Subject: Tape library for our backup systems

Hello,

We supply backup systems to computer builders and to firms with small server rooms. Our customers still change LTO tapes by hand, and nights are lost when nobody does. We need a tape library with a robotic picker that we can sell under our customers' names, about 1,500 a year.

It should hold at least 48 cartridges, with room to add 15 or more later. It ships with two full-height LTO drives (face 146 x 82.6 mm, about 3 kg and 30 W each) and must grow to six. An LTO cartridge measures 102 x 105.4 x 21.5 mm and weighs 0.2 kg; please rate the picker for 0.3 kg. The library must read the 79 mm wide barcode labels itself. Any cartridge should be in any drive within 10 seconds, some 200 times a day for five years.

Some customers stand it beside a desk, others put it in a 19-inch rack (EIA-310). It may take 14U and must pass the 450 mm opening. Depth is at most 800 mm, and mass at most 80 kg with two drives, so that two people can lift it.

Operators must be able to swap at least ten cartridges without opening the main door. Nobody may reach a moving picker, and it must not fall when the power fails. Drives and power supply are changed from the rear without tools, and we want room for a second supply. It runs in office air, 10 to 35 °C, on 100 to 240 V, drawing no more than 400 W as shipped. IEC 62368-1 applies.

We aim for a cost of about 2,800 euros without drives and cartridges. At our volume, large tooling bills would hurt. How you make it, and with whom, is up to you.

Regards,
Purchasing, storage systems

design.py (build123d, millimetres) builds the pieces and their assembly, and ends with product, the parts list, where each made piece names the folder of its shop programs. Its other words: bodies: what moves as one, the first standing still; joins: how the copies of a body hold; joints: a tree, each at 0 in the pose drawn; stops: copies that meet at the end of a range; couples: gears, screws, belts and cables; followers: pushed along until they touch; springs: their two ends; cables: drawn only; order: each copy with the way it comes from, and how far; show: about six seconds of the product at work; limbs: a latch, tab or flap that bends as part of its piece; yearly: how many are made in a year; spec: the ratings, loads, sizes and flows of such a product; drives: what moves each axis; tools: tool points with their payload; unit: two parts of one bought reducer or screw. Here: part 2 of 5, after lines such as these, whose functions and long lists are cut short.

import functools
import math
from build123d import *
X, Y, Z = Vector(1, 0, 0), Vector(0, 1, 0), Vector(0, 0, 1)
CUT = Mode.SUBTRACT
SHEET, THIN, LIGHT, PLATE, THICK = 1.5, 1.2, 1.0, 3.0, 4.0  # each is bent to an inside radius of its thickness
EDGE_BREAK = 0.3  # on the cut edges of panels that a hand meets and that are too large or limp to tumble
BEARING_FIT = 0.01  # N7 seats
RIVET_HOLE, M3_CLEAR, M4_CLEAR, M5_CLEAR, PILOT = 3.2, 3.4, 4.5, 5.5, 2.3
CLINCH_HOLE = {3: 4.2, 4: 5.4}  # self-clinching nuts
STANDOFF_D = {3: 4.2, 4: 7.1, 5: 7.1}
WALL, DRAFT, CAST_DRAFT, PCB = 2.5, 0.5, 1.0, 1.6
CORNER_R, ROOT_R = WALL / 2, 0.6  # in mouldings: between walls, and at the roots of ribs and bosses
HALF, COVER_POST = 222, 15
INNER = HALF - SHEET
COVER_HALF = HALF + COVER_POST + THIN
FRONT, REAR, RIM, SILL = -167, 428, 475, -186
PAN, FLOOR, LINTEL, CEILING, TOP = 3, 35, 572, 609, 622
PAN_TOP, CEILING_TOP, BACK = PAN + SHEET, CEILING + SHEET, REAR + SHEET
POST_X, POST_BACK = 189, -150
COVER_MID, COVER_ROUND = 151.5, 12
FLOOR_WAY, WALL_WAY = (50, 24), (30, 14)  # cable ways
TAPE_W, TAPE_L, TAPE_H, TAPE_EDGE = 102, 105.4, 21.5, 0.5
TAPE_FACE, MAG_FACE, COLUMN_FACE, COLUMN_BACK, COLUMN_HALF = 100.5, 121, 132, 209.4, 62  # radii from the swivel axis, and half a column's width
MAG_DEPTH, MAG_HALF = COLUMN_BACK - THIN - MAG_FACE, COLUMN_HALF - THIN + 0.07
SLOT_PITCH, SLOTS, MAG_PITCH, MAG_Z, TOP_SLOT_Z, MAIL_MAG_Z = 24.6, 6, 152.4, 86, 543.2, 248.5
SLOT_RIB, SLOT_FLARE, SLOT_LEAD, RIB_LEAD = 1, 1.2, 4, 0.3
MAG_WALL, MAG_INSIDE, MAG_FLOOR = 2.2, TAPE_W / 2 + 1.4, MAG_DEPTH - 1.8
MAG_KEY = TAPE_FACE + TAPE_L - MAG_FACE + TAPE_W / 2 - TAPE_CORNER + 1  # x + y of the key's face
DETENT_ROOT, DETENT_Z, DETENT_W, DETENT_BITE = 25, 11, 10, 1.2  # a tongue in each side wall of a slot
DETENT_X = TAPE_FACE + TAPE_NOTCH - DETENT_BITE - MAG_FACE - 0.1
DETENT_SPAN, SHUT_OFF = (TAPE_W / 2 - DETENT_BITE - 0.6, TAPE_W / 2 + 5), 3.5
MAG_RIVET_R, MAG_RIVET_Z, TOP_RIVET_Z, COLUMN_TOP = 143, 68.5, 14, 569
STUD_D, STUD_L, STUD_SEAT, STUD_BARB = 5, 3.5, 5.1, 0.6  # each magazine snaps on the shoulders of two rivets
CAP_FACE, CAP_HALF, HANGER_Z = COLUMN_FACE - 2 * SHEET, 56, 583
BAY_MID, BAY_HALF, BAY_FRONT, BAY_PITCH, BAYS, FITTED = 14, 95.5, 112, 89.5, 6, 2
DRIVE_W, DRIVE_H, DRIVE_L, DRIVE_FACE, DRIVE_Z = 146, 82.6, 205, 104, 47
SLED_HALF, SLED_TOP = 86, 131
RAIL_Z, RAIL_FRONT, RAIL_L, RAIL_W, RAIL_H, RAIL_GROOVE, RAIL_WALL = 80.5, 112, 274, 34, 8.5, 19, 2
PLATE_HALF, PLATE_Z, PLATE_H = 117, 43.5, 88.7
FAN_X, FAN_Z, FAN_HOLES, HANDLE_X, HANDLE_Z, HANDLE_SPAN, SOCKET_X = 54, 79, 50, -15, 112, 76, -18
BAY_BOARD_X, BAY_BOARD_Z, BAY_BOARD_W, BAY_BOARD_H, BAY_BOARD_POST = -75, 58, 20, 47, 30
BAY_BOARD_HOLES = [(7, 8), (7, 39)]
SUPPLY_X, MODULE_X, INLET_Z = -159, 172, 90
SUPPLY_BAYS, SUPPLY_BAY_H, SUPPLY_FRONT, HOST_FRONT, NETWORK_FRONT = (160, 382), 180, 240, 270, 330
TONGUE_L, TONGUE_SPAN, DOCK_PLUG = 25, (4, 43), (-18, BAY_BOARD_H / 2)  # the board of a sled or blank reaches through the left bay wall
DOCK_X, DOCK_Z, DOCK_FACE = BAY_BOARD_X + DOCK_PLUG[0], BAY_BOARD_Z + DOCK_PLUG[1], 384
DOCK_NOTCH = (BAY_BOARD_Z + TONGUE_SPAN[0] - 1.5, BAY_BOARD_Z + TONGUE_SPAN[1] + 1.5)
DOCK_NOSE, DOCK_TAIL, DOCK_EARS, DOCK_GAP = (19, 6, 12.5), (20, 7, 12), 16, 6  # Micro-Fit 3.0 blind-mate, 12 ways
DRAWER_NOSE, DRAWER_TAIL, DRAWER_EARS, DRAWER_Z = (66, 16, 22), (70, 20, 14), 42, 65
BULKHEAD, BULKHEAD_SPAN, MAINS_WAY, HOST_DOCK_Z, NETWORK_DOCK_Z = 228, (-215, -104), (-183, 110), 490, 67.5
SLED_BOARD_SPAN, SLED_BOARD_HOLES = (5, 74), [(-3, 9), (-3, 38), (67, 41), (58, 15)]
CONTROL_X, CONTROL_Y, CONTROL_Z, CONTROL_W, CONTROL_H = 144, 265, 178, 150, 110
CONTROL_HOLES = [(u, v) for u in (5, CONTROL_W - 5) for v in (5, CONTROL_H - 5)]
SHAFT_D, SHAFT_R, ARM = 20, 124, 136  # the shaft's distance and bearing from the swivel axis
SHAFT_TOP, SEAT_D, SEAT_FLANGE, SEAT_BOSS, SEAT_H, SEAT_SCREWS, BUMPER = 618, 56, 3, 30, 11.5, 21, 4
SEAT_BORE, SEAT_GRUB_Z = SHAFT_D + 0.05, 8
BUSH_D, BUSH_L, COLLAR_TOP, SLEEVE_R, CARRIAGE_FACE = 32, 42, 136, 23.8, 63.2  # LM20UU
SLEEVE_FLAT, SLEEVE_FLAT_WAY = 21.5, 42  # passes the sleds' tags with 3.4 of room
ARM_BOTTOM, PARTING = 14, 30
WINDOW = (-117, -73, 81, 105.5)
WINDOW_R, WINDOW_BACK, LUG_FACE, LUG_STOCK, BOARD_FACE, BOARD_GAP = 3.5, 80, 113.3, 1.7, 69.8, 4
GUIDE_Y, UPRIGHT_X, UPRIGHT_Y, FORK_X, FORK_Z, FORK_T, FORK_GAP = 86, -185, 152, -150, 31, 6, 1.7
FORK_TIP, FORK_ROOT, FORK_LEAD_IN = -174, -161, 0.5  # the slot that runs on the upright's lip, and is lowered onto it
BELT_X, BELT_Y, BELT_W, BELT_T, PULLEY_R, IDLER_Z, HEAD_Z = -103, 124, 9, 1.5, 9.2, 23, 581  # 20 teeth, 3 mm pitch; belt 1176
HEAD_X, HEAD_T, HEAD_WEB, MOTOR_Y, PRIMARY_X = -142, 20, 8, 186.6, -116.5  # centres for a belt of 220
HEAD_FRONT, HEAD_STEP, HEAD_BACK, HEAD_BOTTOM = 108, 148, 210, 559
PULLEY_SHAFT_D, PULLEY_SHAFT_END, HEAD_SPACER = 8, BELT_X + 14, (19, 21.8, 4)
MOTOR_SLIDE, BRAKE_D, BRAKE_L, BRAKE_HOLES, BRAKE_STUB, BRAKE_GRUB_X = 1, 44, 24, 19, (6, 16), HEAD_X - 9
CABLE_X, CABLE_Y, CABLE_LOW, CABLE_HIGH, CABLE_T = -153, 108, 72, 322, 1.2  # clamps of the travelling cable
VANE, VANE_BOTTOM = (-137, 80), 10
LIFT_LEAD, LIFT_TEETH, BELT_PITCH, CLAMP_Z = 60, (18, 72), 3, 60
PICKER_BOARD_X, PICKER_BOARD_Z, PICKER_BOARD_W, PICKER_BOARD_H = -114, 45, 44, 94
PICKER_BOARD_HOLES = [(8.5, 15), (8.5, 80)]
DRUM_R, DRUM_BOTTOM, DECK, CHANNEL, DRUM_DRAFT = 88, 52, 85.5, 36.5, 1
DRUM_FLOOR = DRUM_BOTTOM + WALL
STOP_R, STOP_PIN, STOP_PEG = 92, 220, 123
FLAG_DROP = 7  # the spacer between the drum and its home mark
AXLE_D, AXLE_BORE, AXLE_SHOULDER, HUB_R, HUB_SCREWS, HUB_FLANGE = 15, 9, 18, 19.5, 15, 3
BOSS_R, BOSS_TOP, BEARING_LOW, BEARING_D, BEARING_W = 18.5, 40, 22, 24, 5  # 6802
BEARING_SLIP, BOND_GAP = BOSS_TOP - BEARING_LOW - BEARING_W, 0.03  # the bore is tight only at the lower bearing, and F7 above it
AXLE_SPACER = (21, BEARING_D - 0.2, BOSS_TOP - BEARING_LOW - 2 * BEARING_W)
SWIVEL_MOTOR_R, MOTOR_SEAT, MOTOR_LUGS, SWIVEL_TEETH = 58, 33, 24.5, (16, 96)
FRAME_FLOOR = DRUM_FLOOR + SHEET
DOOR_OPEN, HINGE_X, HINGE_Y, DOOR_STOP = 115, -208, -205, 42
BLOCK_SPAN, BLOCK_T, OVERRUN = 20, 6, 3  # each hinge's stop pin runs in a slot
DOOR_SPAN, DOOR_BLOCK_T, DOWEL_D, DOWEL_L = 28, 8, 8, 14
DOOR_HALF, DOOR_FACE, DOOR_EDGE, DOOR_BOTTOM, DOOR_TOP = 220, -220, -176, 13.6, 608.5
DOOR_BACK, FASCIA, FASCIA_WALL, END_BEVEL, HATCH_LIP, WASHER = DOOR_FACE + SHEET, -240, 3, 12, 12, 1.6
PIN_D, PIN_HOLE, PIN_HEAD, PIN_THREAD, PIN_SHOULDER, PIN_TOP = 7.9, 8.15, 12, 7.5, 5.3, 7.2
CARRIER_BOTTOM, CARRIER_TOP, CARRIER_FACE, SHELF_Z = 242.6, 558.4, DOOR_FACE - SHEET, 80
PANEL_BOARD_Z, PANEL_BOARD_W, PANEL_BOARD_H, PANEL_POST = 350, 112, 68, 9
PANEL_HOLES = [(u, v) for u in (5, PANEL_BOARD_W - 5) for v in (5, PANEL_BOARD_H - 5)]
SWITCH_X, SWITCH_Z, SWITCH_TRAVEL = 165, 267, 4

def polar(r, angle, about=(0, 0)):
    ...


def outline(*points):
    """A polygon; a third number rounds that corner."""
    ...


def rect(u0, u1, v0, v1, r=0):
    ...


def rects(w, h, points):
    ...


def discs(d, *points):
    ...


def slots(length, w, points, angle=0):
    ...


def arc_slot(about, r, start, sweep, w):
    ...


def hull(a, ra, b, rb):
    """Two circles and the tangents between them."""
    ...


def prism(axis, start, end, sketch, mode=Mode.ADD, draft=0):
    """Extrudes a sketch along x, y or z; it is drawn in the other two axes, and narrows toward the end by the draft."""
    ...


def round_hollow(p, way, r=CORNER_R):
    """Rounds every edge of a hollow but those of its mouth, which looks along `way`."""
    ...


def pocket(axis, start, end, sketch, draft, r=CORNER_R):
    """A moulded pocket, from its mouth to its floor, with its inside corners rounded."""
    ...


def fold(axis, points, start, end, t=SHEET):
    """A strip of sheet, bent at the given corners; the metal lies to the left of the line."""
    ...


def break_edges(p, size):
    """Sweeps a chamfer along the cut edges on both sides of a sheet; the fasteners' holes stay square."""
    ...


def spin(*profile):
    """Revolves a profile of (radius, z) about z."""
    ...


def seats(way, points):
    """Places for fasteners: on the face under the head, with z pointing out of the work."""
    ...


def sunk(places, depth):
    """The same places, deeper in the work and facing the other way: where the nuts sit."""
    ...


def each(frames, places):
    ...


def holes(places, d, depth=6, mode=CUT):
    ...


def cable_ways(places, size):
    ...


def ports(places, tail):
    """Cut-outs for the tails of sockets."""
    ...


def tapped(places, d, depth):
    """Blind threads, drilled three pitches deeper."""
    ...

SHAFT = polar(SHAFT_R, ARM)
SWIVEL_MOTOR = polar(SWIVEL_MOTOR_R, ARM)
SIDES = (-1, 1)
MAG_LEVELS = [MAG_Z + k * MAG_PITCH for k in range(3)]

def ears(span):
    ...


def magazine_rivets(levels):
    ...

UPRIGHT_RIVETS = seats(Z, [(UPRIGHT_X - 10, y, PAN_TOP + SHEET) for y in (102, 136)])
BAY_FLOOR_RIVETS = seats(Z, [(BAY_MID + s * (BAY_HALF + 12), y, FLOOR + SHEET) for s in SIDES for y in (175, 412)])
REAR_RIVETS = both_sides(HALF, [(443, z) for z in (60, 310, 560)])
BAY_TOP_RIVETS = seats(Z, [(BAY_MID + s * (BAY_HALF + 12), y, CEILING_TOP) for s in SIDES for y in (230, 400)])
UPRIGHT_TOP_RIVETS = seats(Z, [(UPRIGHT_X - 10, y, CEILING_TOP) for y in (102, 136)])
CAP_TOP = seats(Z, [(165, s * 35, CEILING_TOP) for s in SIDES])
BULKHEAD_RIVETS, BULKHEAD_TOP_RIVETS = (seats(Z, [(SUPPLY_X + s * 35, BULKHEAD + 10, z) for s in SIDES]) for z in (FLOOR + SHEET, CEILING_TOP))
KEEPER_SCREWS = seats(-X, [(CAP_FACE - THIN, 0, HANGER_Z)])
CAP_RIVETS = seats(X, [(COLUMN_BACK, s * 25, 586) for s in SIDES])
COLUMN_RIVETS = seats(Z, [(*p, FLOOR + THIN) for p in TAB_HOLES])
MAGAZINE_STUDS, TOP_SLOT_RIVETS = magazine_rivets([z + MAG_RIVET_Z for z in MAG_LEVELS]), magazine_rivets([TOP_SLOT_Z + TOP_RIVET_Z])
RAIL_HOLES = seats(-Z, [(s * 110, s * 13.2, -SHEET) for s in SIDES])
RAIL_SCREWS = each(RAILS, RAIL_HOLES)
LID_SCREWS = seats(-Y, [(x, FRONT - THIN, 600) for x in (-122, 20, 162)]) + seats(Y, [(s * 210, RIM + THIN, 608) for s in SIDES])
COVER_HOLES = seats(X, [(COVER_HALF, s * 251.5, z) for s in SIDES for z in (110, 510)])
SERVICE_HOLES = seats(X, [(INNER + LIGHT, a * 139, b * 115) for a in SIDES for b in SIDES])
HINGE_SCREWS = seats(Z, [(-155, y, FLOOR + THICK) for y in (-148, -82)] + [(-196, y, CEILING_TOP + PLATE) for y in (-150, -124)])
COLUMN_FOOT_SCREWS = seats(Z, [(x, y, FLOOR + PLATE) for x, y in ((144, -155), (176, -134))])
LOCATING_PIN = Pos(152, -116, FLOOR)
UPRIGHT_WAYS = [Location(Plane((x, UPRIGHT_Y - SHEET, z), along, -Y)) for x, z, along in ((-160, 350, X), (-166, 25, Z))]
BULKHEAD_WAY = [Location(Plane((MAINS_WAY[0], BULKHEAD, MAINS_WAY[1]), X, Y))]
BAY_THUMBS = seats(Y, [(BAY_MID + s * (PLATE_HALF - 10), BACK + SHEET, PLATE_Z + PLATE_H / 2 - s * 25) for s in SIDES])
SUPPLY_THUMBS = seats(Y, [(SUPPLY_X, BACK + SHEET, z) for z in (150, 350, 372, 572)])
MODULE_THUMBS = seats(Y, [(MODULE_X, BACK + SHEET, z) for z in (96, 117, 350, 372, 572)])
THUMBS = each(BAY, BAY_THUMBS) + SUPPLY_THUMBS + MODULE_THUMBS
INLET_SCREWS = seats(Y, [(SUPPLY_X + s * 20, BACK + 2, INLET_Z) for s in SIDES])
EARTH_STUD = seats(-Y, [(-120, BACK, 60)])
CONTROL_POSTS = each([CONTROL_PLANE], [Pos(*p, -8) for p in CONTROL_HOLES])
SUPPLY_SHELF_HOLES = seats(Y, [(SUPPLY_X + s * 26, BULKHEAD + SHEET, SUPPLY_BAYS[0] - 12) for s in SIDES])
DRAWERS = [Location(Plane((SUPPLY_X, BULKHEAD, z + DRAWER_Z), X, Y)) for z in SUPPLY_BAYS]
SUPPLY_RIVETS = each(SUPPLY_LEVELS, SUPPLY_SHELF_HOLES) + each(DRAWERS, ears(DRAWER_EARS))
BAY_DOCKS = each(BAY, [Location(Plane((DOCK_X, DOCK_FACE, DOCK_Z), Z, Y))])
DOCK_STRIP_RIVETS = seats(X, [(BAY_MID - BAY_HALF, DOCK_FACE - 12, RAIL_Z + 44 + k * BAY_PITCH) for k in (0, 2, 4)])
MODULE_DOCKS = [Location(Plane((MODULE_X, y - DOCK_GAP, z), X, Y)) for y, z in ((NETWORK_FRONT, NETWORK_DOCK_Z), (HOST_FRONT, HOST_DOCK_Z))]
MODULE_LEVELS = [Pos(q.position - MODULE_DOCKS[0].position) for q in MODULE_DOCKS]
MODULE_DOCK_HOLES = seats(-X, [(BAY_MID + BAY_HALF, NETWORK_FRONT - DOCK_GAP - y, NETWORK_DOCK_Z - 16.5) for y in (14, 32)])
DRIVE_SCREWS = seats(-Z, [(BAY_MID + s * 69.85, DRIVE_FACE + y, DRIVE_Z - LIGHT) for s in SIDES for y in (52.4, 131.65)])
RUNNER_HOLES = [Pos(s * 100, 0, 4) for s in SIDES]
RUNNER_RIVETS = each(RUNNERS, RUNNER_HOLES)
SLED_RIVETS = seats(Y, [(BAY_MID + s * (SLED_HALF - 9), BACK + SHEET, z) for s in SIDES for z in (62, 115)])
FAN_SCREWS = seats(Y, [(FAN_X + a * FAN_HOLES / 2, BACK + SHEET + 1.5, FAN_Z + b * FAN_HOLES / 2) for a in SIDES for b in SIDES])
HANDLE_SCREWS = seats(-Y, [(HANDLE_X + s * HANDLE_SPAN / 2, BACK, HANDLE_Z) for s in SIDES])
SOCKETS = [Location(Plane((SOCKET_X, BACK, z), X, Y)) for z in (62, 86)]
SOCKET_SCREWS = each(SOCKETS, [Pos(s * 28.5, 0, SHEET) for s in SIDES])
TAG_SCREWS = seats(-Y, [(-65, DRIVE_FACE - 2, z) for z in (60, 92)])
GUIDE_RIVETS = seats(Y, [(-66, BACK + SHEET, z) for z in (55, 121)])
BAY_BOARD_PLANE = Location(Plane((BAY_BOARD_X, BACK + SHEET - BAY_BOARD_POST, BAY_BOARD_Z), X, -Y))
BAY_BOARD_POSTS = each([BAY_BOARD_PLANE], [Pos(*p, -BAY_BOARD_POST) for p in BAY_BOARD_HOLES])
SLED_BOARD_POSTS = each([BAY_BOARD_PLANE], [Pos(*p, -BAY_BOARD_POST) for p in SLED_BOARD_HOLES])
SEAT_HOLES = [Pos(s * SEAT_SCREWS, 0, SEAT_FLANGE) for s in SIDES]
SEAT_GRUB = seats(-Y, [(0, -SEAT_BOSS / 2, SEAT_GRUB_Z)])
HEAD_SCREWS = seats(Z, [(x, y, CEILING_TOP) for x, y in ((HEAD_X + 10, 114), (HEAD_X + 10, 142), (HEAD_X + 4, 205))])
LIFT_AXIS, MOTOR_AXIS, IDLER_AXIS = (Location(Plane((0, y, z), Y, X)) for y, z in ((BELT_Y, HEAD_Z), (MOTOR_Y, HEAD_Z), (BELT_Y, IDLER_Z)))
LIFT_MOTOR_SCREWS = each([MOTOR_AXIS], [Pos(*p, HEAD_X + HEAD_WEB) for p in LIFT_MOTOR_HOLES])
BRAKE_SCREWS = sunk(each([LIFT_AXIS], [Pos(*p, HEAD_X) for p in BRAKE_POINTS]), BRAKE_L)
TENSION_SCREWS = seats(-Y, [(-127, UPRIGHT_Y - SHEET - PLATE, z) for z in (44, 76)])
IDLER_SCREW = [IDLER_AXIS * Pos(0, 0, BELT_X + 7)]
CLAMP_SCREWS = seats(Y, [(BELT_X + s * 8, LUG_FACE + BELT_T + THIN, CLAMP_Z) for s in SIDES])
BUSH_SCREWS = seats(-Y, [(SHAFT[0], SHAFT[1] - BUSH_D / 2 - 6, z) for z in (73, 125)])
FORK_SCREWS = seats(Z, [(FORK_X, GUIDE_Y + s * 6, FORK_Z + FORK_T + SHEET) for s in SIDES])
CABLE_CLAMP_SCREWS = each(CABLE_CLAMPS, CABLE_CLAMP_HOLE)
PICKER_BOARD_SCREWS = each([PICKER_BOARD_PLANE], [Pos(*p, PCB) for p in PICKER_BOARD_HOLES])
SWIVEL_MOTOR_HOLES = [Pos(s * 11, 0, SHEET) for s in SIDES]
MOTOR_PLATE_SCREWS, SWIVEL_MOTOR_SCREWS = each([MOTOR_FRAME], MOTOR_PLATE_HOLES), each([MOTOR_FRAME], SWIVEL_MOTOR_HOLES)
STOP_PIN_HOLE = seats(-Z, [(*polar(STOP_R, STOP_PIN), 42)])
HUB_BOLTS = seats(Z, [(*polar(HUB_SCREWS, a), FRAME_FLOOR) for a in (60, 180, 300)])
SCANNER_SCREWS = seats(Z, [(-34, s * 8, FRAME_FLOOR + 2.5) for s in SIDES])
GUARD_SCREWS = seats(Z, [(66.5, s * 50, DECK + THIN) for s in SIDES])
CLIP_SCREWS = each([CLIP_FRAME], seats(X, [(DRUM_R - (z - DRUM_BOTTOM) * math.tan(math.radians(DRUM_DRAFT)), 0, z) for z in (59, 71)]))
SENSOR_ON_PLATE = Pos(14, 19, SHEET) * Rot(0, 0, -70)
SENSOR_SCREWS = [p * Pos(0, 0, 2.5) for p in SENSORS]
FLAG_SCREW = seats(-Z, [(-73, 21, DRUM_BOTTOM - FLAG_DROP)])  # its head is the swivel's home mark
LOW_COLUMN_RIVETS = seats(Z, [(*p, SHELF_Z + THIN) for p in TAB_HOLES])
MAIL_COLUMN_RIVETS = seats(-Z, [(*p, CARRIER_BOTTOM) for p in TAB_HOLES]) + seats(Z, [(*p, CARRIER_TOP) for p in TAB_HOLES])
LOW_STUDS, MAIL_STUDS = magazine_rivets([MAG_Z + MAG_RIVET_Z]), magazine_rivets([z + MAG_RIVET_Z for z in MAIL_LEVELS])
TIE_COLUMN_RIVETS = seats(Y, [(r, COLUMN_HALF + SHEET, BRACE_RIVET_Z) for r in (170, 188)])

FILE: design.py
def make_rear_panel(edge_break=EDGE_BREAK):
    with BuildPart() as p:
        fold("z", [(-INNER, 452), (-INNER, REAR), (INNER, REAR), (INNER, 452)], PAN + 1, CEILING)
        prism("y", REAR, BACK, rect(BAY_MID - BAY_HALF, BAY_MID + BAY_HALF, 43, 579.5, 1), CUT)
        for k in range(BAYS):
            prism("y", REAR, BACK, rect(BAY_BOARD_X - TONGUE_L - 1.5, BAY_BOARD_X, *(z + k * BAY_PITCH for z in DOCK_NOTCH), 1), CUT)  # behind the plates
        for low in SUPPLY_BAYS:
            prism("y", REAR, BACK, rect(SUPPLY_X - 40, SUPPLY_X + 40, low, low + SUPPLY_BAY_H, 1), CUT)
        for low, high in ((48, 87), (128, 339), (382, 562)):
            prism("y", REAR, BACK, rect(MODULE_X - 31, MODULE_X + 30, low, high, 1), CUT)
        prism("y", REAR, BACK, rects(28.5, 48.5, [(SUPPLY_X, INLET_Z)]) + discs(3, (6, 589)), CUT)
        holes(REAR_RIVETS, RIVET_HOLE)
        holes(THUMBS, CLINCH_HOLE[4])
        holes(INLET_SCREWS, PILOT)
        holes(sunk(EARTH_STUD, 0), 4)
        break_edges(p, edge_break)
    return p.part


def make_top_cover(edge_break=EDGE_BREAK):
    with BuildPart() as p:
        fold("x", [(RIM + THIN, 600), (RIM + THIN, TOP), (FRONT + THIN, TOP)], -HALF, HALF, THIN)
        fold("x", [(POST_BACK, TOP), (FRONT - THIN, TOP), (FRONT - THIN, 594)], -168, HALF, THIN)  # ends short of the hinge plate
        holes(LID_SCREWS, M3_CLEAR)
        break_edges(p, edge_break)
    return p.part


def make_side_cover(edge_break=EDGE_BREAK):
    half, low, high, edge, r = COVER_MID - FRONT, 10, 612, HALF + 0.3, COVER_ROUND
    inner, shoulder = COVER_HALF - THIN, high - r
    section = outline((edge, low), (COVER_HALF, low, 2 * THIN), (COVER_HALF, high, r), (edge, high), (edge, high - THIN), (inner, high - THIN, r - THIN), (inner, low + THIN, THIN), (edge, low + THIN))
    ear = outline((edge, shoulder - 1), (inner - THIN, shoulder - 1), (inner - THIN, high - THIN, r - 2 * THIN), (edge, high - THIN))
    with BuildPart() as p:
        fold("z", [(edge, -half), (COVER_HALF, -half), (COVER_HALF, half), (edge, half)], low + 2 * THIN, shoulder, THIN)
        prism("y", 2 * THIN - half, half - 2 * THIN, section)
        for s in SIDES:
            prism("y", s * half, s * (half - THIN), ear)
        prism("x", inner, COVER_HALF, rect(-50, 50, 135, 167, 6), CUT)  # hand hold
        holes(COVER_HOLES, M4_CLEAR)
        break_edges(p, edge_break)
    return p.part


def make_service_strip():
    """Welded behind an upright edge of a service opening; its nuts take the plate."""
    with BuildPart() as p:
        prism("x", INNER - SHEET, INNER, rect(131.5, 158.5, -125, 125, 2))
        holes(SERVICE_HOLES, CLINCH_HOLE[4])
    return p.part


def make_service_plate(edge_break=EDGE_BREAK):
    """Shuts a service opening, within the wall's thickness."""
    with BuildPart() as p:
        prism("x", INNER, INNER + LIGHT, rect(-147, 147, -202, 202, 12))
        holes(SERVICE_HOLES, M4_CLEAR)
        break_edges(p, edge_break)
    return p.part


def bay_wall(side):
    x = BAY_MID - BAY_HALF
    with BuildPart() as p:
        prism("x", x - SHEET, x, rect(BAY_FRONT, REAR - 0.5, FLOOR + 3, CEILING - 3))
        fold("y", [(x - 20, FLOOR), (x, FLOOR), (x, 60)], 160, REAR - 8)
        fold("y", [(x, 580), (x, CEILING), (x - 20, CEILING)], 215, REAR - 8)
        prism("x", x - SHEET, x, discs(5, *((415, RAIL_Z + k * BAY_PITCH + 44) for k in range(BAYS))), CUT)
        prism("x", x - SHEET, x, discs(5, *((y, RAIL_Z + k * BAY_PITCH + s * 30) for k, s in ((3, -1), (3, 1), (5, 1)) for y in (291, 377))), CUT)
        if side > 0:
            mirror(about=Plane.YZ.offset(BAY_MID), mode=Mode.REPLACE)
        else:
            for k in range(BAYS):
                prism("x", x - SHEET, x, rect(DOCK_FACE + 10, BACK + 2, *(z + k * BAY_PITCH for z in DOCK_NOTCH), 2), CUT)  # for the boards' tongues
        holes(BAY_FLOOR_RIVETS + BAY_TOP_RIVETS + DOCK_STRIP_RIVETS + each(MODULE_LEVELS, MODULE_DOCK_HOLES), RIVET_HOLE)
        holes(RAIL_SCREWS, M3_CLEAR)
    return p.part


def make_left_bay_wall():
    return bay_wall(-1)


def make_right_bay_wall():
    return bay_wall(1)


def make_dock_strip():
    """Holds the six bays' sockets behind the left bay wall."""
    wall = BAY_MID - BAY_HALF - SHEET
    with BuildPart() as p:
        fold("z", [(wall, DOCK_FACE - 19), (wall, DOCK_FACE), (DOCK_X - 11, DOCK_FACE)], DOCK_Z - 24, DOCK_Z + (BAYS - 1) * BAY_PITCH + 24)
        ports(BAY_DOCKS, DOCK_TAIL)
        holes(each(BAY_DOCKS, ears(DOCK_EARS)) + DOCK_STRIP_RIVETS, RIVET_HOLE)
    return p.part


def make_module_dock():
    """Holds the socket of the network module, or of the host interface."""
    wall, face = BAY_MID + BAY_HALF + SHEET, NETWORK_FRONT - DOCK_GAP
    with BuildPart() as p:
        fold("z", [(MODULE_X + 23, face), (wall, face), (wall, face - 40)], NETWORK_DOCK_Z - 24, NETWORK_DOCK_Z + 18)
        ports(MODULE_DOCKS[:1], DOCK_TAIL)
        holes(each(MODULE_DOCKS[:1], ears(DOCK_EARS)) + MODULE_DOCK_HOLES, RIVET_HOLE)
    return p.part


def make_supply_bulkhead():
    """Shuts the two supply bays at the front, and holds their touch-safe sockets."""
    (left, right), front = BULKHEAD_SPAN, BULKHEAD - SHEET
    with BuildPart() as p:
        fold("z", [(left, BULKHEAD + 20), (left, front), (right, front), (right, BULKHEAD + 20)], FLOOR + 3, CEILING - 3)
        fold("x", [(BULKHEAD + 18, CEILING), (front, CEILING), (front, FLOOR), (BULKHEAD + 18, FLOOR)], left + 3, right - 3)
        ports(DRAWERS, DRAWER_TAIL)
        cable_ways(BULKHEAD_WAY, WALL_WAY)
        holes(BULKHEAD_RIVETS + BULKHEAD_TOP_RIVETS + SUPPLY_RIVETS, RIVET_HOLE)
    return p.part


def make_supply_shelf():
    """Guides a supply to its socket; its tongue lies in the rear panel's opening."""
    x, low, top = SUPPLY_X, SUPPLY_BAYS[0], SUPPLY_BAYS[0] + SHEET
    with BuildPart() as p:
        fold("y", [(x - 41, low + 11), (x - 41, low), (x + 41, low), (x + 41, low + 11)], BULKHEAD + 3, REAR - 2)
        fold("x", [(BULKHEAD + 20, top), (BULKHEAD, top), (BULKHEAD, low - 20)], x - 38, x + 38)
        prism("z", low, top, rect(x - 38, x + 38, REAR - 3, BACK))
        holes(SUPPLY_SHELF_HOLES, RIVET_HOLE)
    return p.part


def make_sled_rail():
    half, lip, mid = RAIL_L / 2, (RAIL_W - RAIL_GROOVE) / 2, (RAIL_W + RAIL_GROOVE) / 4
    roof, r = RAIL_H - RAIL_WALL, RAIL_WALL / 2
    with BuildPart() as p:
        prism("z", 0, RAIL_WALL, rects(RAIL_L - 1, RAIL_GROOVE + 1, [(0, 0)]))
        prism("z", 0, RAIL_H, rects(RAIL_L, lip, [(0, -mid), (0, mid)]), draft=DRAFT)
        fillet(p.edges().filter_by(Axis.X).group_by(Axis.Z)[1], r)
        for s in SIDES:
            for a, b in ((2 - half, 107), (113, half - 2)):
                add(pocket("z", 0, roof, rect(s * a, s * b, s * mid - 1.9, s * mid + 1.9), DRAFT, r), mode=CUT)
        prism("z", roof - r, RAIL_H, rects(12, 3, [(x, s * mid) for x in (-122, -30, 30, 122) for s in SIDES]), CUT)
        prism("z", 0, RAIL_WALL, outline((-44, -7), (-24, -7), (-24, -4.5), (-40, -4.5), (-40, 4.5), (-24, 4.5), (-24, 7), (-44, 7)), CUT)  # frees the locating tongue
        holes(RAIL_HOLES, PILOT, SHEET + RAIL_H)
    return p.part


def make_catch_plate():
    face = FRONT - SHEET
    with BuildPart() as p:
        fold("x", [(-153, 305), (face, 305), (face, 225)], 134, 186)
        prism("y", face, FRONT, rect(180, 210, 225, 302))
        prism("y", face, FRONT, rect(120, 180, 237, 292, 3), CUT)
    return p.part


def make_switch_bracket():
    y = POST_BACK
    with BuildPart() as p:
        fold("x", [(-108, 309), (y, 309), (y, 260)], 131.5, 186)
        fold("x", [(FRONT + 1, 235), (y + SHEET, 235), (y + SHEET, 280)], 131.5, 184)
        fold("z", [(POST_X, FRONT + 3.5), (POST_X, y + SHEET), (160, y + SHEET)], 240, 300)
        prism("y", y, y + SHEET, rect(131.5, 186, 238, 300))
        prism("z", 305, 310, outline((131, -138), (176, -107), (131, -107)), CUT)
        prism("y", y, y + SHEET, rects(12.4, 37.4, [(SWITCH_X, SWITCH_Z)]), CUT)
    return p.part


def make_column_foot():
    """Its pin locates the foot of the optional front column."""
    top = FLOOR + PLATE
    with BuildPart() as p:
        prism("z", FLOOR, top, outline((125, FRONT, 1), (186, FRONT, 1), (186, -68, 10), (125, -114, 20)))
        with Locations(*COLUMN_FOOT_SCREWS):
            CounterSinkHole(M3_CLEAR / 2, 3.4, PLATE, 90)
        holes(sunk([LOCATING_PIN], 0), 3.98)
    return p.part


def make_lower_hinge_plate():
    top, drop, seat = FLOOR + THICK, FRONT - 0.5 - THICK, DOOR_BOTTOM - WASHER
    with BuildPart() as p:
        fold("x", [(-100, top), (drop, top), (drop, seat), (-190, seat)], -187, -140, THICK)
        prism("z", FLOOR, top, outline((-187, -110), (-140, -110), (-140, -72, 12), (-187, -72, 12)))
        prism("z", seat - THICK, seat, outline((-220, -177, 4), (-140, -177), (-140, -190), (-186, -243, 12), (-220, -243, 12)))
        prism("z", seat - THICK, seat, discs(PIN_HOLE, (HINGE_X, HINGE_Y)), CUT)
        prism("z", seat - THICK, seat, arc_slot((HINGE_X, HINGE_Y), DOOR_SPAN, DOOR_STOP + OVERRUN, -DOOR_OPEN - OVERRUN, PIN_HOLE), CUT)
        holes(HINGE_SCREWS[:2], M4_CLEAR)
    return p.part


def make_upper_hinge_plate():
    with BuildPart() as p:
        prism("z", CEILING_TOP, CEILING_TOP + PLATE, hull((HINGE_X, HINGE_Y), 9, (-196, -130), 15))
        prism("z", CEILING_TOP, CEILING_TOP + PLATE, discs(PIN_HOLE, (HINGE_X, HINGE_Y)), CUT)
        holes(HINGE_SCREWS[2:], M4_CLEAR)
    return p.part


def make_supply_blank(edge_break=EDGE_BREAK):
    with BuildPart() as p:
        prism("y", BACK, BACK + SHEET, rect(SUPPLY_X - 49, SUPPLY_X + 49, 362, 582, 2))
        prism("y", BACK, BACK + SHEET, discs(3.5, *((SUPPLY_X + s * 25, z) for s in SIDES for z in (388, 556))), CUT)
        holes(SUPPLY_THUMBS[2:], M4_CLEAR)
        break_edges(p, edge_break)
    return p.part


def make_controller_tray(edge_break=EDGE_BREAK):
    face = BACK + SHEET
    with BuildPart() as p:
        fold("z", [(MODULE_X + 36, face), (CONTROL_X, face), (CONTROL_X, 250)], 132, 335)
        prism("y", BACK, face, rect(CONTROL_X + 3, MODULE_X + 36, 107, 360, 2))
        holes(MODULE_THUMBS[1:3], M4_CLEAR)
        holes(sunk(CONTROL_POSTS, 0), STANDOFF_D[3])
        break_edges(p, edge_break)
    return p.part


def board(w, h, points, start=0, tongue=False):
    low, high = TONGUE_SPAN
    neck = [(start, high, 1), (-TONGUE_L, high), (-TONGUE_L, low), (start, low, 1)] if tongue else []
    with BuildPart() as p:
        prism("z", 0, PCB, outline((start, 0), (w, 0), (w, h), (start, h), *neck))
        prism("z", 0, PCB, discs(3.2, *points), CUT)
    return p.part


def make_controller_board():
    return board(CONTROL_W, CONTROL_H, CONTROL_HOLES)


def make_picker_board():
    return board(PICKER_BOARD_W, PICKER_BOARD_H, PICKER_BOARD_HOLES)


def make_panel_board():
    return board(PANEL_BOARD_W, PANEL_BOARD_H, PANEL_HOLES)


def make_bay_board():
    return board(BAY_BOARD_W, BAY_BOARD_H, BAY_BOARD_HOLES, tongue=True)


def make_sled_board():
    return board(SLED_BOARD_SPAN[1], BAY_BOARD_H, SLED_BOARD_HOLES, SLED_BOARD_SPAN[0], True)


# ---------------------------------------------------------------- storage: x runs outward from the swivel axis


def column(low, high, rivets, top_tabs=False):
    y, bend = COLUMN_HALF, 2 * THIN
    fold("z", [(COLUMN_FACE, -y), (COLUMN_BACK, -y), (COLUMN_BACK, y), (COLUMN_FACE, y)], low + bend, high - bend * top_tabs, THIN)
    tabs = [[(-y, low + 20), (-y, low), (18 - y, low)], [(y - 18, low), (y, low), (y, low + 20)]]
    if top_tabs:
        tabs += [[(y, high - 20), (y, high), (y - 18, high)], [(18 - y, high), (-y, high), (-y, high - 20)]]
    for tab in tabs:
        fold("x", tab, COLUMN_FACE, 185, THIN)
    holes(rivets, RIVET_HOLE)


def make_column(edge_break=EDGE_BREAK):
    with BuildPart() as p:
        column(FLOOR, COLUMN_TOP, MAGAZINE_STUDS + TOP_SLOT_RIVETS + COLUMN_RIVETS)
        prism("x", COLUMN_BACK - THIN, COLUMN_BACK, rect(-45, 45, COLUMN_TOP - 10, 596, 3))
        prism("y", -COLUMN_HALF, COLUMN_HALF, slots(18, 4.5, [(150, z - 4) for z in MAG_LEVELS]), CUT)
        prism("y", -COLUMN_HALF, COLUMN_HALF, discs(5.5, (140.5, 65.5), (140.5, 74.5)), CUT)
        holes(CAP_RIVETS, RIVET_HOLE)
        break_edges(p, edge_break)
    return p.part


def make_low_column():
    with BuildPart() as p:
        column(SHELF_Z, 237, LOW_STUDS + LOW_COLUMN_RIVETS + TIE_COLUMN_RIVETS)
    return p.part


def make_mail_column(edge_break=EDGE_BREAK):
    with BuildPart() as p:
        column(CARRIER_BOTTOM + SHEET, CARRIER_TOP - SHEET, MAIL_STUDS + MAIL_COLUMN_RIVETS, True)
        break_edges(p, edge_break)
    return p.part


def make_column_cap():
    y, back = COLUMN_HALF, COLUMN_BACK - THIN
    with BuildPart() as p:
        fold("x", [(y, COLUMN_TOP + 0.5), (y, CEILING), (-y, CEILING), (-y, COLUMN_TOP + 0.5)], COLUMN_FACE, back - 3)
        fold("y", [(back, 576), (back, CEILING), (190, CEILING)], -45, 45)
        fold("y", [(150, CEILING), (CAP_FACE, CEILING), (CAP_FACE, 575)], -CAP_HALF, CAP_HALF)
        holes(CAP_RIVETS + CAP_TOP, RIVET_HOLE)
        holes(KEEPER_SCREWS, CLINCH_HOLE[4])
    return p.part


def make_slot_keeper():
    """Stands over the top slot's roof."""
    with BuildPart() as p:
        prism("x", CAP_FACE - THIN, CAP_FACE, rect(-CAP_HALF, CAP_HALF, 572, 590, 2))
        holes(KEEPER_SCREWS, M4_CLEAR)
    return p.part


def detent_windows(count, tip):
    """Each frees a tongue, and widens out through the back so that the mould can form the tongue's nose."""
    root, back, slope = DETENT_ROOT, MAG_DEPTH + 1, math.tan(math.radians(SHUT_OFF))
    wedge = lambda mid, half, end, lean: outline((root, mid - half), (end, mid - half - (end - root) * lean), (end, mid + half + (end - root) * lean), (root, mid + half))
    with BuildPart() as p:
        for z in (WALL + DETENT_Z + k * SLOT_PITCH for k in range(count)):
            prism("y", -DETENT_SPAN[1], DETENT_SPAN[1], wedge(z, DETENT_W / 2 + 1.2, back, slope) - wedge(z, DETENT_W / 2, tip, -slope))
        prism("z", 0, MAG_PITCH, wedge(0, MAG_INSIDE - DETENT_BITE, back, -slope), CUT)
    return p.part


def slot_room(below, above):
    """The room of one cartridge, from its rib to the next; its mouth flares by `below` and `above`."""
    slope, high = math.tan(math.radians(DRAFT)), SLOT_PITCH - SLOT_RIB
    flared = lambda low, top, down, up: outline((0, low - down), *((x, low + x * slope) for x in (SLOT_LEAD, MAG_FLOOR)), *((x, top - x * slope) for x in (MAG_FLOOR, SLOT_LEAD)), (0, top + up))
    with BuildPart() as p:
        prism("z", -WALL, SLOT_PITCH + WALL, flared(-MAG_INSIDE, MAG_INSIDE, SLOT_FLARE, SLOT_FLARE))
        prism("y", -MAG_HALF, MAG_HALF, flared(0, high, below, above), Mode.INTERSECT)
        prism("z", -WALL, SLOT_PITCH, outline((MAG_KEY - MAG_HALF, MAG_HALF), (MAG_DEPTH, MAG_KEY - MAG_DEPTH), (MAG_DEPTH, MAG_HALF)), CUT)
        round_hollow(p, -X, MAG_WALL / 2)
    return p.part


def magazine_moulding(count, rivet_z):
    """Open toward -x, with a flared mouth. Each cartridge lies on a pair of ribs, two tongues hold it with 6 to 8 N, and a key in the far corner refuses it the wrong way round."""
    height, inside, edge, floor = count * SLOT_PITCH - SLOT_RIB + 2 * WALL, MAG_INSIDE, COLUMN_HALF - THIN, MAG_FLOOR
    ribs = [z for z in (WALL + (k + 0.5) * SLOT_PITCH for k in range(count)) if abs(z - rivet_z) > 12]
    with BuildPart() as p:
        prism("x", 0, MAG_DEPTH, rect(-inside - MAG_WALL, inside + MAG_WALL, 0, height, 2.5), draft=DRAFT)
        for s in SIDES:
            prism("x", 0, WALL, rect(s * (inside + 1.5), s * (edge - 0.1), 4, height - 4))  # front flange
            for z in ribs:
                prism("x", WALL, DETENT_ROOT - 3, rect(s * (inside + 1), s * (edge - 0.6), z - 0.9, z + 0.9), draft=DRAFT)
        roots = [e for e in p.edges() if e.length > 10 and 1 < e.center().X < DETENT_ROOT and inside < abs(e.center().Y) < inside + MAG_WALL]
        fillet(roots, ROOT_R)
        for k in range(count):
            add(Pos(0, 0, WALL + k * SLOT_PITCH) * slot_room(RIB_LEAD if k else SLOT_FLARE, RIB_LEAD if k + 1 < count else SLOT_FLARE), mode=CUT)
        if count > 1:
            prism("z", WALL + 5, height - WALL - 5, outline((0, -50), (8, -43), (floor - 10, -41, 6), (floor - 10, 41, 6), (8, 43), (0, 50)), CUT)
        prism("z", 0, height, outline((MAG_KEY + 3.4 - edge, edge), (MAG_DEPTH, MAG_KEY + 3.4 - MAG_DEPTH), (MAG_DEPTH, edge)), CUT)  # keeps the wall even behind the key
        for s in SIDES:
            nose = outline((DETENT_X - 7, s * inside), (DETENT_X, s * (TAPE_W / 2 - DETENT_BITE)), (DETENT_X + 3, s * (TAPE_W / 2 - DETENT_BITE + 3)))
            for z in (WALL + DETENT_Z + k * SLOT_PITCH for k in range(count)):
                prism("z", z - DETENT_W / 2, z + DETENT_W / 2, nose)
            prism("x", 0, 30, rect(s * (edge - 2.35), s * MAG_HALF, rivet_z - 7.5, rivet_z + 7), draft=DRAFT)  # tab for the rivet
            if count > 1:  # the tab is a fork: the magazine hangs by its upper prong, and the lower one springs over the stud
                upper, lower = rivet_z + STUD_SEAT / 2, rivet_z + STUD_SEAT / 2 - STUD_D + STUD_BARB
                prism("y", s * (edge - 3), s * (edge + 1), outline((4, upper - 0.2), (25, upper), (31, upper + 2), (31, lower - 2), (25, lower), (4, lower + 0.2)), CUT)
        add(detent_windows(count, DETENT_X + 3.5), mode=CUT)
        prism("x", -2, 0, rect(-25, 25, 0, WALL - SLOT_FLARE))  # lip for the magazine's label
    return p.part


def magazine(count, rivet_z, hole):
    with BuildPart() as p:
        add(magazine_moulding(count, rivet_z))
        holes([Pos(-MAG_FACE) * q for q in magazine_rivets([rivet_z])], hole, 4.5)
    return p.part


def make_magazine():
    return magazine(SLOTS, MAG_RIVET_Z, STUD_SEAT)


def make_top_slot():
    return magazine(1, TOP_RIVET_Z, RIVET_HOLE)


# ---------------------------------------------------------------- sled and blank


def board_window(depth, low, high):
    """The board goes through it, and its rear edge backs the board as the plug mates."""
    back = BAY_BOARD_PLANE.position.Y + 0.1
    return rect(back - depth, back, BAY_BOARD_Z + low - 0.5, BAY_BOARD_Z + high + 0.5)


def make_sled_body():
    left, right, low = BAY_MID - SLED_HALF, BAY_MID + SLED_HALF, DRIVE_Z - LIGHT
    with BuildPart() as p:
        fold("y", [(right - 24, low), (right, low), (right, SLED_TOP), (left, SLED_TOP), (left, low), (left + 24, low)], DRIVE_FACE + 2, BACK - 2, LIGHT)
        prism("z", SLED_TOP - LIGHT, SLED_TOP, rect(left + 2, right - 2, DRIVE_FACE, DRIVE_FACE + 5))
        for points, gap in (([(left, 120), (left, DRIVE_FACE), (left + 12.5, DRIVE_FACE)], 3), ([(right - 12.5, DRIVE_FACE), (right, DRIVE_FACE), (right, 120)], 3),
                            ([(left + 15, BACK), (left, BACK), (left, 410)], 7), ([(right, 410), (right, BACK), (right - 15, BACK)], 7)):
            fold("z", points, low + gap, SLED_TOP - gap, LIGHT)
        prism("x", left, left + LIGHT, board_window(15, *TONGUE_SPAN), CUT)
        holes(RUNNER_RIVETS + SLED_RIVETS, RIVET_HOLE)
        holes(DRIVE_SCREWS, M3_CLEAR)
        holes(TAG_SCREWS, PILOT)
    return p.part

def make_sled_runner():
    with BuildPart() as p:
        prism("z", 0, 4, outline(*((a * x, b * y) for a, b, order in ((1, 1, 1), (-1, 1, -1), (-1, -1, 1), (1, -1, -1)) for x, y in ((130, 6), (120, 9.3))[::order])))
        holes(RUNNER_HOLES, RIVET_HOLE)
    return p.part


def bay_plate():
    prism("y", BACK, BACK + SHEET, rect(BAY_MID - PLATE_HALF, BAY_MID + PLATE_HALF, PLATE_Z, PLATE_Z + PLATE_H, 2))
    holes(BAY_THUMBS, M4_CLEAR)


def make_sled_plate(edge_break=EDGE_BREAK):
    with BuildPart() as p:
        bay_plate()
        prism("y", BACK, BACK + SHEET, discs(57, (FAN_X, FAN_Z)) + discs(3, (-64, 98)), CUT)
        prism("y", BACK, BACK + SHEET, rects(49, 9, [(q.position.X, q.position.Z) for q in SOCKETS]), CUT)
        holes(SLED_RIVETS, RIVET_HOLE)
        holes(FAN_SCREWS + HANDLE_SCREWS + SOCKET_SCREWS, M3_CLEAR)
        holes(sunk(SLED_BOARD_POSTS, 0), STANDOFF_D[3])
        break_edges(p, edge_break)
    return p.part


def make_label_tag():
    with BuildPart() as p:
        prism("y", DRIVE_FACE - 2, DRIVE_FACE, outline((-70, 55, 2), (-60, 55, 2), (-60, 64, 1), (-22, 64, 3), (-22, 86, 3), (-60, 86, 1), (-60, 97, 2), (-70, 97, 2)))
        holes(TAG_SCREWS, M3_CLEAR)
    return p.part


def make_bay_blank(edge_break=EDGE_BREAK):
    with BuildPart() as p:
        bay_plate()
        prism("y", BACK, BACK + SHEET, discs(3.5, (-53, 118), (-41, 56), (96, 118), (86, 56)), CUT)
        holes(GUIDE_RIVETS, RIVET_HOLE)
        holes(sunk(BAY_BOARD_POSTS, 0), STANDOFF_D[3])
        break_edges(p, edge_break)
    return p.part


def make_blank_guide():
    with BuildPart() as p:
        fold("z", [(-59, BACK), (-78, BACK), (-78, 390)], 49, 127)
        for edge, inward in ((49, 1), (127, -1)):
            prism("x", -78, -76, outline((390, edge), (410, edge), (390, edge + 10 * inward)), CUT)
        prism("x", -78, -76, board_window(3, 0, BAY_BOARD_H), CUT)
        holes(GUIDE_RIVETS, RIVET_HOLE)
        holes(sunk(BAY_BOARD_POSTS, 0), 5)
    return p.part


# ---------------------------------------------------------------- lift


def make_guide_shaft():
    with BuildPart() as p:
        prism("z", 0, SHAFT_TOP - PAN_TOP, discs(SHAFT_D))  # h6, for ball bushings
        chamfer(p.edges().filter_by(GeomType.CIRCLE), 1)
    return p.part


def make_shaft_seat():
    bore, boss = SEAT_BORE / 2, SEAT_BOSS / 2
    with BuildPart() as p:
        spin((bore + 0.5, 0), (SEAT_D / 2, 0), (SEAT_D / 2, SEAT_FLANGE), (boss, SEAT_FLANGE), (boss, SEAT_H - 0.5), (boss - 0.5, SEAT_H), (bore + 0.5, SEAT_H), (bore, SEAT_H - 0.5), (bore, 0.5))
        holes(SEAT_HOLES, M3_CLEAR)
        holes(SEAT_GRUB, 4, 7)
    return p.part


def make_bumper():
    with BuildPart() as p:
        prism("z", 0, BUMPER, discs(SEAT_BOSS))
        prism("z", 0, BUMPER, discs(SHAFT_D + 1), CUT)
    return p.part


def make_lift_upright():
    """Its lip keeps the carriage's heading."""
    x, lip = UPRIGHT_X, GUIDE_Y - SHEET / 2
    with BuildPart() as p:
        fold("z", [(-84, UPRIGHT_Y), (x, UPRIGHT_Y), (x, lip), (x + 22, lip)], PAN_TOP + 3, CEILING - 3)
        fold("y", [(x - 18, PAN_TOP), (x + SHEET, PAN_TOP), (x + SHEET, 30)], 94, 144)
        fold("y", [(x + SHEET, 580), (x + SHEET, CEILING), (x - 18, CEILING)], 94, 144)
        seat = outline((-150, 620), (-150, HEAD_BOTTOM, 3), (-128, HEAD_BOTTOM, 2), (-128, 550, 3), (-70, 550), (-70, 620))  # the lift head stands on this edge
        prism("y", UPRIGHT_Y - SHEET, UPRIGHT_Y, seat, CUT)
        cable_ways(UPRIGHT_WAYS, WALL_WAY)
        holes(UPRIGHT_RIVETS + UPRIGHT_TOP_RIVETS, RIVET_HOLE)
        holes([Pos(0, 0, lift) * q * Pos(0, 0, UPRIGHT_Y - q.position.Y) for q in CLAMP_SCREWS for lift in (0, 240)], 10)  # for the driver
        holes(TENSION_SCREWS, CLINCH_HOLE[4])
        holes(CABLE_CLAMP_SCREWS[1:], PILOT)
    return p.part


def make_idler_bracket():
    """Slides down on its slots to tension the belt."""
    back, cheek = UPRIGHT_Y - SHEET, BELT_X - 8
    with BuildPart() as p:
        fold("z", [(cheek, 116), (cheek, back), (-150, back)], 9, 33, PLATE)
        prism("y", back - PLATE, back, outline((-150, 20), (-118, 20), (-118, 86, 3), (-150, 86, 3)))
        prism("y", back - PLATE, back, slots(10, M4_CLEAR, [(q.position.X, q.position.Z) for q in TENSION_SCREWS], 90), CUT)
        holes(IDLER_SCREW, M5_CLEAR, 20)
    return p.part


def make_lift_head():
    """Carries the pulley shaft, its brake, and the lift motor, which slides to tension the reduction belt."""
    face = HEAD_X + HEAD_T
    with BuildPart() as p:
        prism("x", HEAD_X, HEAD_X + HEAD_WEB, rect(HEAD_FRONT, HEAD_BACK, HEAD_BOTTOM, CEILING))
        prism("x", HEAD_X, face, rect(HEAD_FRONT, HEAD_STEP, HEAD_BOTTOM, CEILING))
        holes([LIFT_AXIS * Pos(0, 0, face)], 22 - BEARING_FIT, HEAD_T - 2)  # for two 608 bearings
        holes([LIFT_AXIS * Pos(0, 0, face)], 19, HEAD_T)
        chamfer(p.edges().filter_by(GeomType.CIRCLE).group_by(Axis.X)[-1], 0.5)
        for w, points in ((16, [(MOTOR_Y, HEAD_Z)]), (M3_CLEAR, [(q.position.Y, q.position.Z) for q in LIFT_MOTOR_SCREWS])):
            prism("x", HEAD_X, HEAD_X + HEAD_WEB, slots(w + 2 * MOTOR_SLIDE, w, points), CUT)
        tapped([q * Pos(0, 0, -BRAKE_L) for q in BRAKE_SCREWS], 3, 7.5)
        tapped([q * Pos(0, 0, -SHEET) for q in HEAD_SCREWS], 4, 8)
    return p.part


def make_pulley_shaft():
    r, end, stub, head = PULLEY_SHAFT_D / 2, PULLEY_SHAFT_END, BRAKE_STUB[0] / 2, HEAD_X - 1
    tail = head - BRAKE_STUB[1]
    with BuildPart() as p:
        spin((0, tail), (stub - 0.5, tail), (stub, tail + 0.5), (stub, head), (5.75, head), (5.75, HEAD_X + 2), (r, HEAD_X + 2), (r, end - 0.5), (r - 0.5, end), (0, end))
        prism("y", r - 0.5, r + 1, rect(-5, 5, HEAD_X + HEAD_T + 1, end + 1), CUT)
        prism("y", stub - 0.5, stub + 1, rect(-5, 5, tail - 1, head - 1), CUT)  # for the set screw of the brake's hub
    return p.part


def ring(bore, outside, length):
    with BuildPart() as p:
        prism("z", 0, length, discs(outside))
        prism("z", 0, length, discs(bore), CUT)
    return p.part


def make_head_spacer():
    return ring(*HEAD_SPACER)


@functools.cache
def carriage_casting():
    """Gravity die casting, parted at the top of the arm, with stock on the faces that are machined."""
    with BuildSketch() as tower:
        add(discs(2 * SLEEVE_R, SHAFT))
        add(rect(-130, SHAFT[0], CARRIAGE_FACE, 72))
        add(rect(-140, -50, 40, CARRIAGE_FACE), mode=CUT)
    lug = outline((BELT_X - 13, 104), (BELT_X - 3, 97), (BELT_X + 13, 100), (BELT_X + 13, LUG_FACE + LUG_STOCK, 1.5), (BELT_X - 13, LUG_FACE + LUG_STOCK, 1.5))
    pad = rect(FORK_X - 7, FORK_X + 7, GUIDE_Y - 11, GUIDE_Y + 11, 3)
    lugs = discs(9.5, *((q.position.X, q.position.Y) for q in MOTOR_PLATE_SCREWS))
    with BuildPart() as p:
        for plan in (tower.sketch, lug, lugs, hull(SHAFT, 20, SWIVEL_MOTOR, 28), hull(SWIVEL_MOTOR, 27.5, (0, 0), BOSS_R + 0.5), discs(12, polar(STOP_R, STOP_PEG))):
            prism("z", PARTING, ARM_BOTTOM, plan, draft=CAST_DRAFT)
        prism("z", PARTING, PARTING - 10, rect(FORK_X - 8, -105, 68, GUIDE_Y + 12, 4), draft=CAST_DRAFT)
        prism("z", PARTING, 7, discs(28, (-3, -17)), draft=CAST_DRAFT)  # nose: guards the cable's bend
        for plan, top in ((tower.sketch, COLLAR_TOP + 1.5), (lug, 72), (discs(2 * BOSS_R), BOSS_TOP + 1.5), (lugs, MOTOR_SEAT + 1.5), (pad, FORK_Z + 1.5)):
            prism("z", PARTING, top, plan, draft=CAST_DRAFT)
        for end in (ARM_BOTTOM, COLLAR_TOP + 1.5):
            prism("z", PARTING, end, Pos(*SHAFT) * Rot(0, 0, SLEEVE_FLAT_WAY) * rect(SLEEVE_FLAT, SLEEVE_R + 2, -13, 13), CUT, -CAST_DRAFT)
        for centre, top, d, low, low_d in ((SHAFT, COLLAR_TOP + 1.5, 29.5, PAN_TOP + SEAT_H + BUMPER, 26.1), ((0, 0), BOSS_TOP + 1.5, 20, BEARING_LOW - 2.5, 20)):  # cores of the bores
            prism("z", top, PARTING, discs(d, centre), CUT, CAST_DRAFT)
            prism("z", low, PARTING, discs(low_d, centre), CUT, CAST_DRAFT)
        prism("z", ARM_BOTTOM, PAN_TOP + SEAT_H + BUMPER, discs(34, SHAFT), CUT, CAST_DRAFT)
        prism("z", 6, BEARING_LOW - 2.5, discs(26.5), CUT, CAST_DRAFT)
        prism("z", ARM_BOTTOM, PARTING, discs(40, SWIVEL_MOTOR), CUT, CAST_DRAFT)
    return p.part


def make_carriage():
    top = lambda point, z: seats(Z, [(*point, z)])
    with BuildPart() as p:
        add(carriage_casting())
        prism("z", COLLAR_TOP, COLLAR_TOP + 2, rect(-140, -60, 55, 115), CUT)
        prism("z", BOSS_TOP, BOSS_TOP + 2, discs(2 * BOSS_R + 2), CUT)
        prism("z", MOTOR_SEAT, MOTOR_SEAT + 2, discs(11, *((q.position.X, q.position.Y) for q in MOTOR_PLATE_SCREWS)), CUT)
        prism("z", FORK_Z, FORK_Z + 2, rect(FORK_X - 8, FORK_X + 8, GUIDE_Y - 12, GUIDE_Y + 12), CUT)
        holes(top(SHAFT, COLLAR_TOP), BUSH_D, 2 * BUSH_L)  # H7
        holes(top((0, 0), BOSS_TOP), BEARING_D - BEARING_FIT, BOSS_TOP - BEARING_LOW)
        holes(top((0, 0), BOSS_TOP), BEARING_D + BOND_GAP, BEARING_SLIP)  # the upper 6802 comes on the axle, slides in and is bonded
        holes(top((0, 0), BOSS_TOP), BEARING_D - 2, 25)
        for point, z, d in ((SHAFT, COLLAR_TOP, BUSH_D), ((0, 0), BOSS_TOP, BEARING_D)):
            with Locations((*point, z - 0.25)):
                Cone(d / 2, d / 2 + 0.5, 0.5, mode=CUT)
        prism("y", 55, WINDOW_BACK, rect(*WINDOW, WINDOW_R), CUT)
        prism("y", LUG_FACE, LUG_FACE + 3, rect(BELT_X - 15, BELT_X + 15, 10, 75), CUT)
        holes([q * Pos(0, 0, -PCB) for q in PICKER_BOARD_SCREWS], 8, BOARD_GAP)
        holes(PICKER_BOARD_SCREWS, 3, 15)
        holes([q * Pos(0, 0, 2) for q in BUSH_SCREWS], 8, 3)  # the heads stand clear, the tips bear on the bushings
        holes(BUSH_SCREWS, 4, 8)
        tapped([q * Pos(0, 0, -BELT_T - THIN) for q in CLAMP_SCREWS], 3, 6)
        tapped([q * Pos(0, 0, -SHEET) for q in MOTOR_PLATE_SCREWS], 3, 7.5)
        holes(FORK_SCREWS, 3, 20)
        holes(top(polar(STOP_R, STOP_PEG), PARTING), 3.98, PARTING - ARM_BOTTOM)
        holes(top(VANE, PARTING), 2.98, 11)
    return p.part


def fork_blank():
    with BuildPart() as p:
        prism("z", FORK_Z, FORK_Z + FORK_T, rect(FORK_TIP, FORK_X + 7, GUIDE_Y - 11, GUIDE_Y + 11, 2))
        holes(FORK_SCREWS, M3_CLEAR, FORK_T + SHEET)
    return p.part


def make_guide_fork():
    with BuildPart() as p:
        add(fork_blank())
        prism("z", FORK_Z, FORK_Z + FORK_T, slots(2 * (FORK_ROOT - FORK_TIP), FORK_GAP, [(FORK_TIP, GUIDE_Y)]), CUT)
        chamfer(p.edges().group_by(Axis.Z)[0].filter_by(lambda e: abs(e.center().Y - GUIDE_Y) < FORK_GAP and e.center().X < FORK_X), FORK_LEAD_IN)
    return p.part


def make_cable_bracket():
    """The travelling cable is clamped to it, so that its loop doesn't hang on the plug."""
    low = FORK_Z + FORK_T
    with BuildPart() as p:
        fold("x", [(GUIDE_Y - 10, low), (CABLE_Y, low), (CABLE_Y, CABLE_LOW + 8)], CABLE_X - 7, CABLE_X + 14)
        holes(FORK_SCREWS, M3_CLEAR)
        holes(CABLE_CLAMP_SCREWS[:1], PILOT)
    return p.part


def make_belt_clamp():
    """Five of the belt's teeth sit in its slots."""
    face = LUG_FACE + BELT_T
    with BuildPart() as p:
        prism("y", face, face + THIN, rect(BELT_X - 12.5, BELT_X + 12.5, CLAMP_Z - 10, CLAMP_Z + 10, 2))
        prism("y", face, face + THIN, rects(BELT_W + 0.6, 1.7, [(BELT_X, CLAMP_Z + k * BELT_PITCH) for k in range(-2, 3)]), CUT)
        holes(CLAMP_SCREWS, M3_CLEAR)
    return p.part


# ---------------------------------------------------------------- swivel


def make_swivel_motor_plate():
    with BuildPart() as p:
        prism("z", 0, SHEET, outline((-17, -30, 5), (8, -30, 5), (22, -14, 3), (22, 30, 5), (-17, 30, 5)))
        prism("z", 0, SHEET, discs(12.3), CUT)
        prism("z", 0, SHEET, slots(6, M3_CLEAR, [(0, s * MOTOR_LUGS) for s in SIDES]), CUT)
        holes(SWIVEL_MOTOR_HOLES, M3_CLEAR)
        holes([SENSOR_ON_PLATE], CLINCH_HOLE[3])
    return p.part


def make_swivel_axle():
    bore, seat, flange, end = AXLE_BORE / 2, AXLE_D / 2, DRUM_BOTTOM - HUB_FLANGE, BEARING_LOW - 6
    with BuildPart() as p:
        spin((bore, end), (seat - 0.7, end), (seat, end + 0.7), (seat, BOSS_TOP), (AXLE_SHOULDER / 2 - 0.02, BOSS_TOP), (AXLE_SHOULDER / 2 - 0.02, flange), (HUB_R, flange), (HUB_R, DRUM_BOTTOM),
             (seat, DRUM_BOTTOM), (seat, FRAME_FLOOR - 0.5), (seat - 0.5, FRAME_FLOOR), (bore, FRAME_FLOOR))
        holes(HUB_BOLTS, M3_CLEAR, 8)
    return p.part


def make_axle_spacer():
    return ring(*AXLE_SPACER)


@functools.cache
def drum_moulding():
    inside, pin, bosses = DRUM_R - WALL - 0.3, polar(STOP_R, STOP_PIN), [(q.position.X, q.position.Y) for q in GUARD_SCREWS]
    with BuildSketch() as channel:
        Circle(inside)
        add(rect(-100, 0, -CHANNEL, CHANNEL))
        add(rect(-100, 100, -CHANNEL, CHANNEL), mode=Mode.INTERSECT)
        fillet(channel.vertices().filter_by(lambda v: v.X > 0 and abs(v.Y) > 1), 2)
    with BuildSketch() as hollows:
        Circle(DRUM_R - WALL)
        Rectangle(200, 2 * (CHANNEL + WALL - 0.1), mode=CUT)
        fillet(hollows.vertices(), 2)
    with BuildPart() as p:
        prism("z", DRUM_BOTTOM, DECK, discs(2 * DRUM_R), draft=DRUM_DRAFT)
        fillet(p.edges().group_by(Axis.Z)[-1], 1.5)
        prism("z", DRUM_FLOOR, DECK + 1, channel.sketch, CUT, -DRAFT)
        fillet(p.edges().filter_by_position(Axis.Z, DRUM_FLOOR - 0.1, DRUM_FLOOR + 0.1).filter_by(lambda e: e.center().X > -CHANNEL), CORNER_R)
        prism("z", DRUM_BOTTOM, DECK - WALL, hollows.sketch, CUT, DRUM_DRAFT)
        fillet(p.edges().filter_by_position(Axis.Z, DECK - WALL - 0.1, DECK - WALL + 0.1), CORNER_R)
        prism("z", DRUM_BOTTOM, DECK + 1.5, hull(pin, 2.9, polar(DRUM_R - 1, STOP_PIN), 1.4) + discs(6, pin), draft=DRUM_DRAFT)  # post of the stop pin
        prism("z", DRUM_BOTTOM, 42, discs(6, pin), draft=DRUM_DRAFT)
        prism("z", DECK - WALL, DECK - 9, discs(6.2, *bosses), draft=DRUM_DRAFT)
        prism("z", DECK, DECK - 7, discs(PILOT + 0.1, *bosses), CUT, DRUM_DRAFT)
        holes(HUB_BOLTS, M3_CLEAR)
        holes(SCANNER_SCREWS + SENSOR_SCREWS[2:], 7, 8)
        holes(FLAG_SCREW, M3_CLEAR, FLAG_DROP + 4)
        holes(seats(Z, [(0, 0, DRUM_FLOOR)]), AXLE_D + 0.2)
    return p.part


def make_drum():
    with BuildPart() as p:
        add(drum_moulding())
        holes([q * Pos(0, 0, 0.5) for q in CLIP_SCREWS], M3_CLEAR)
        holes(STOP_PIN_HOLE, 3.1, 10)
    return p.part
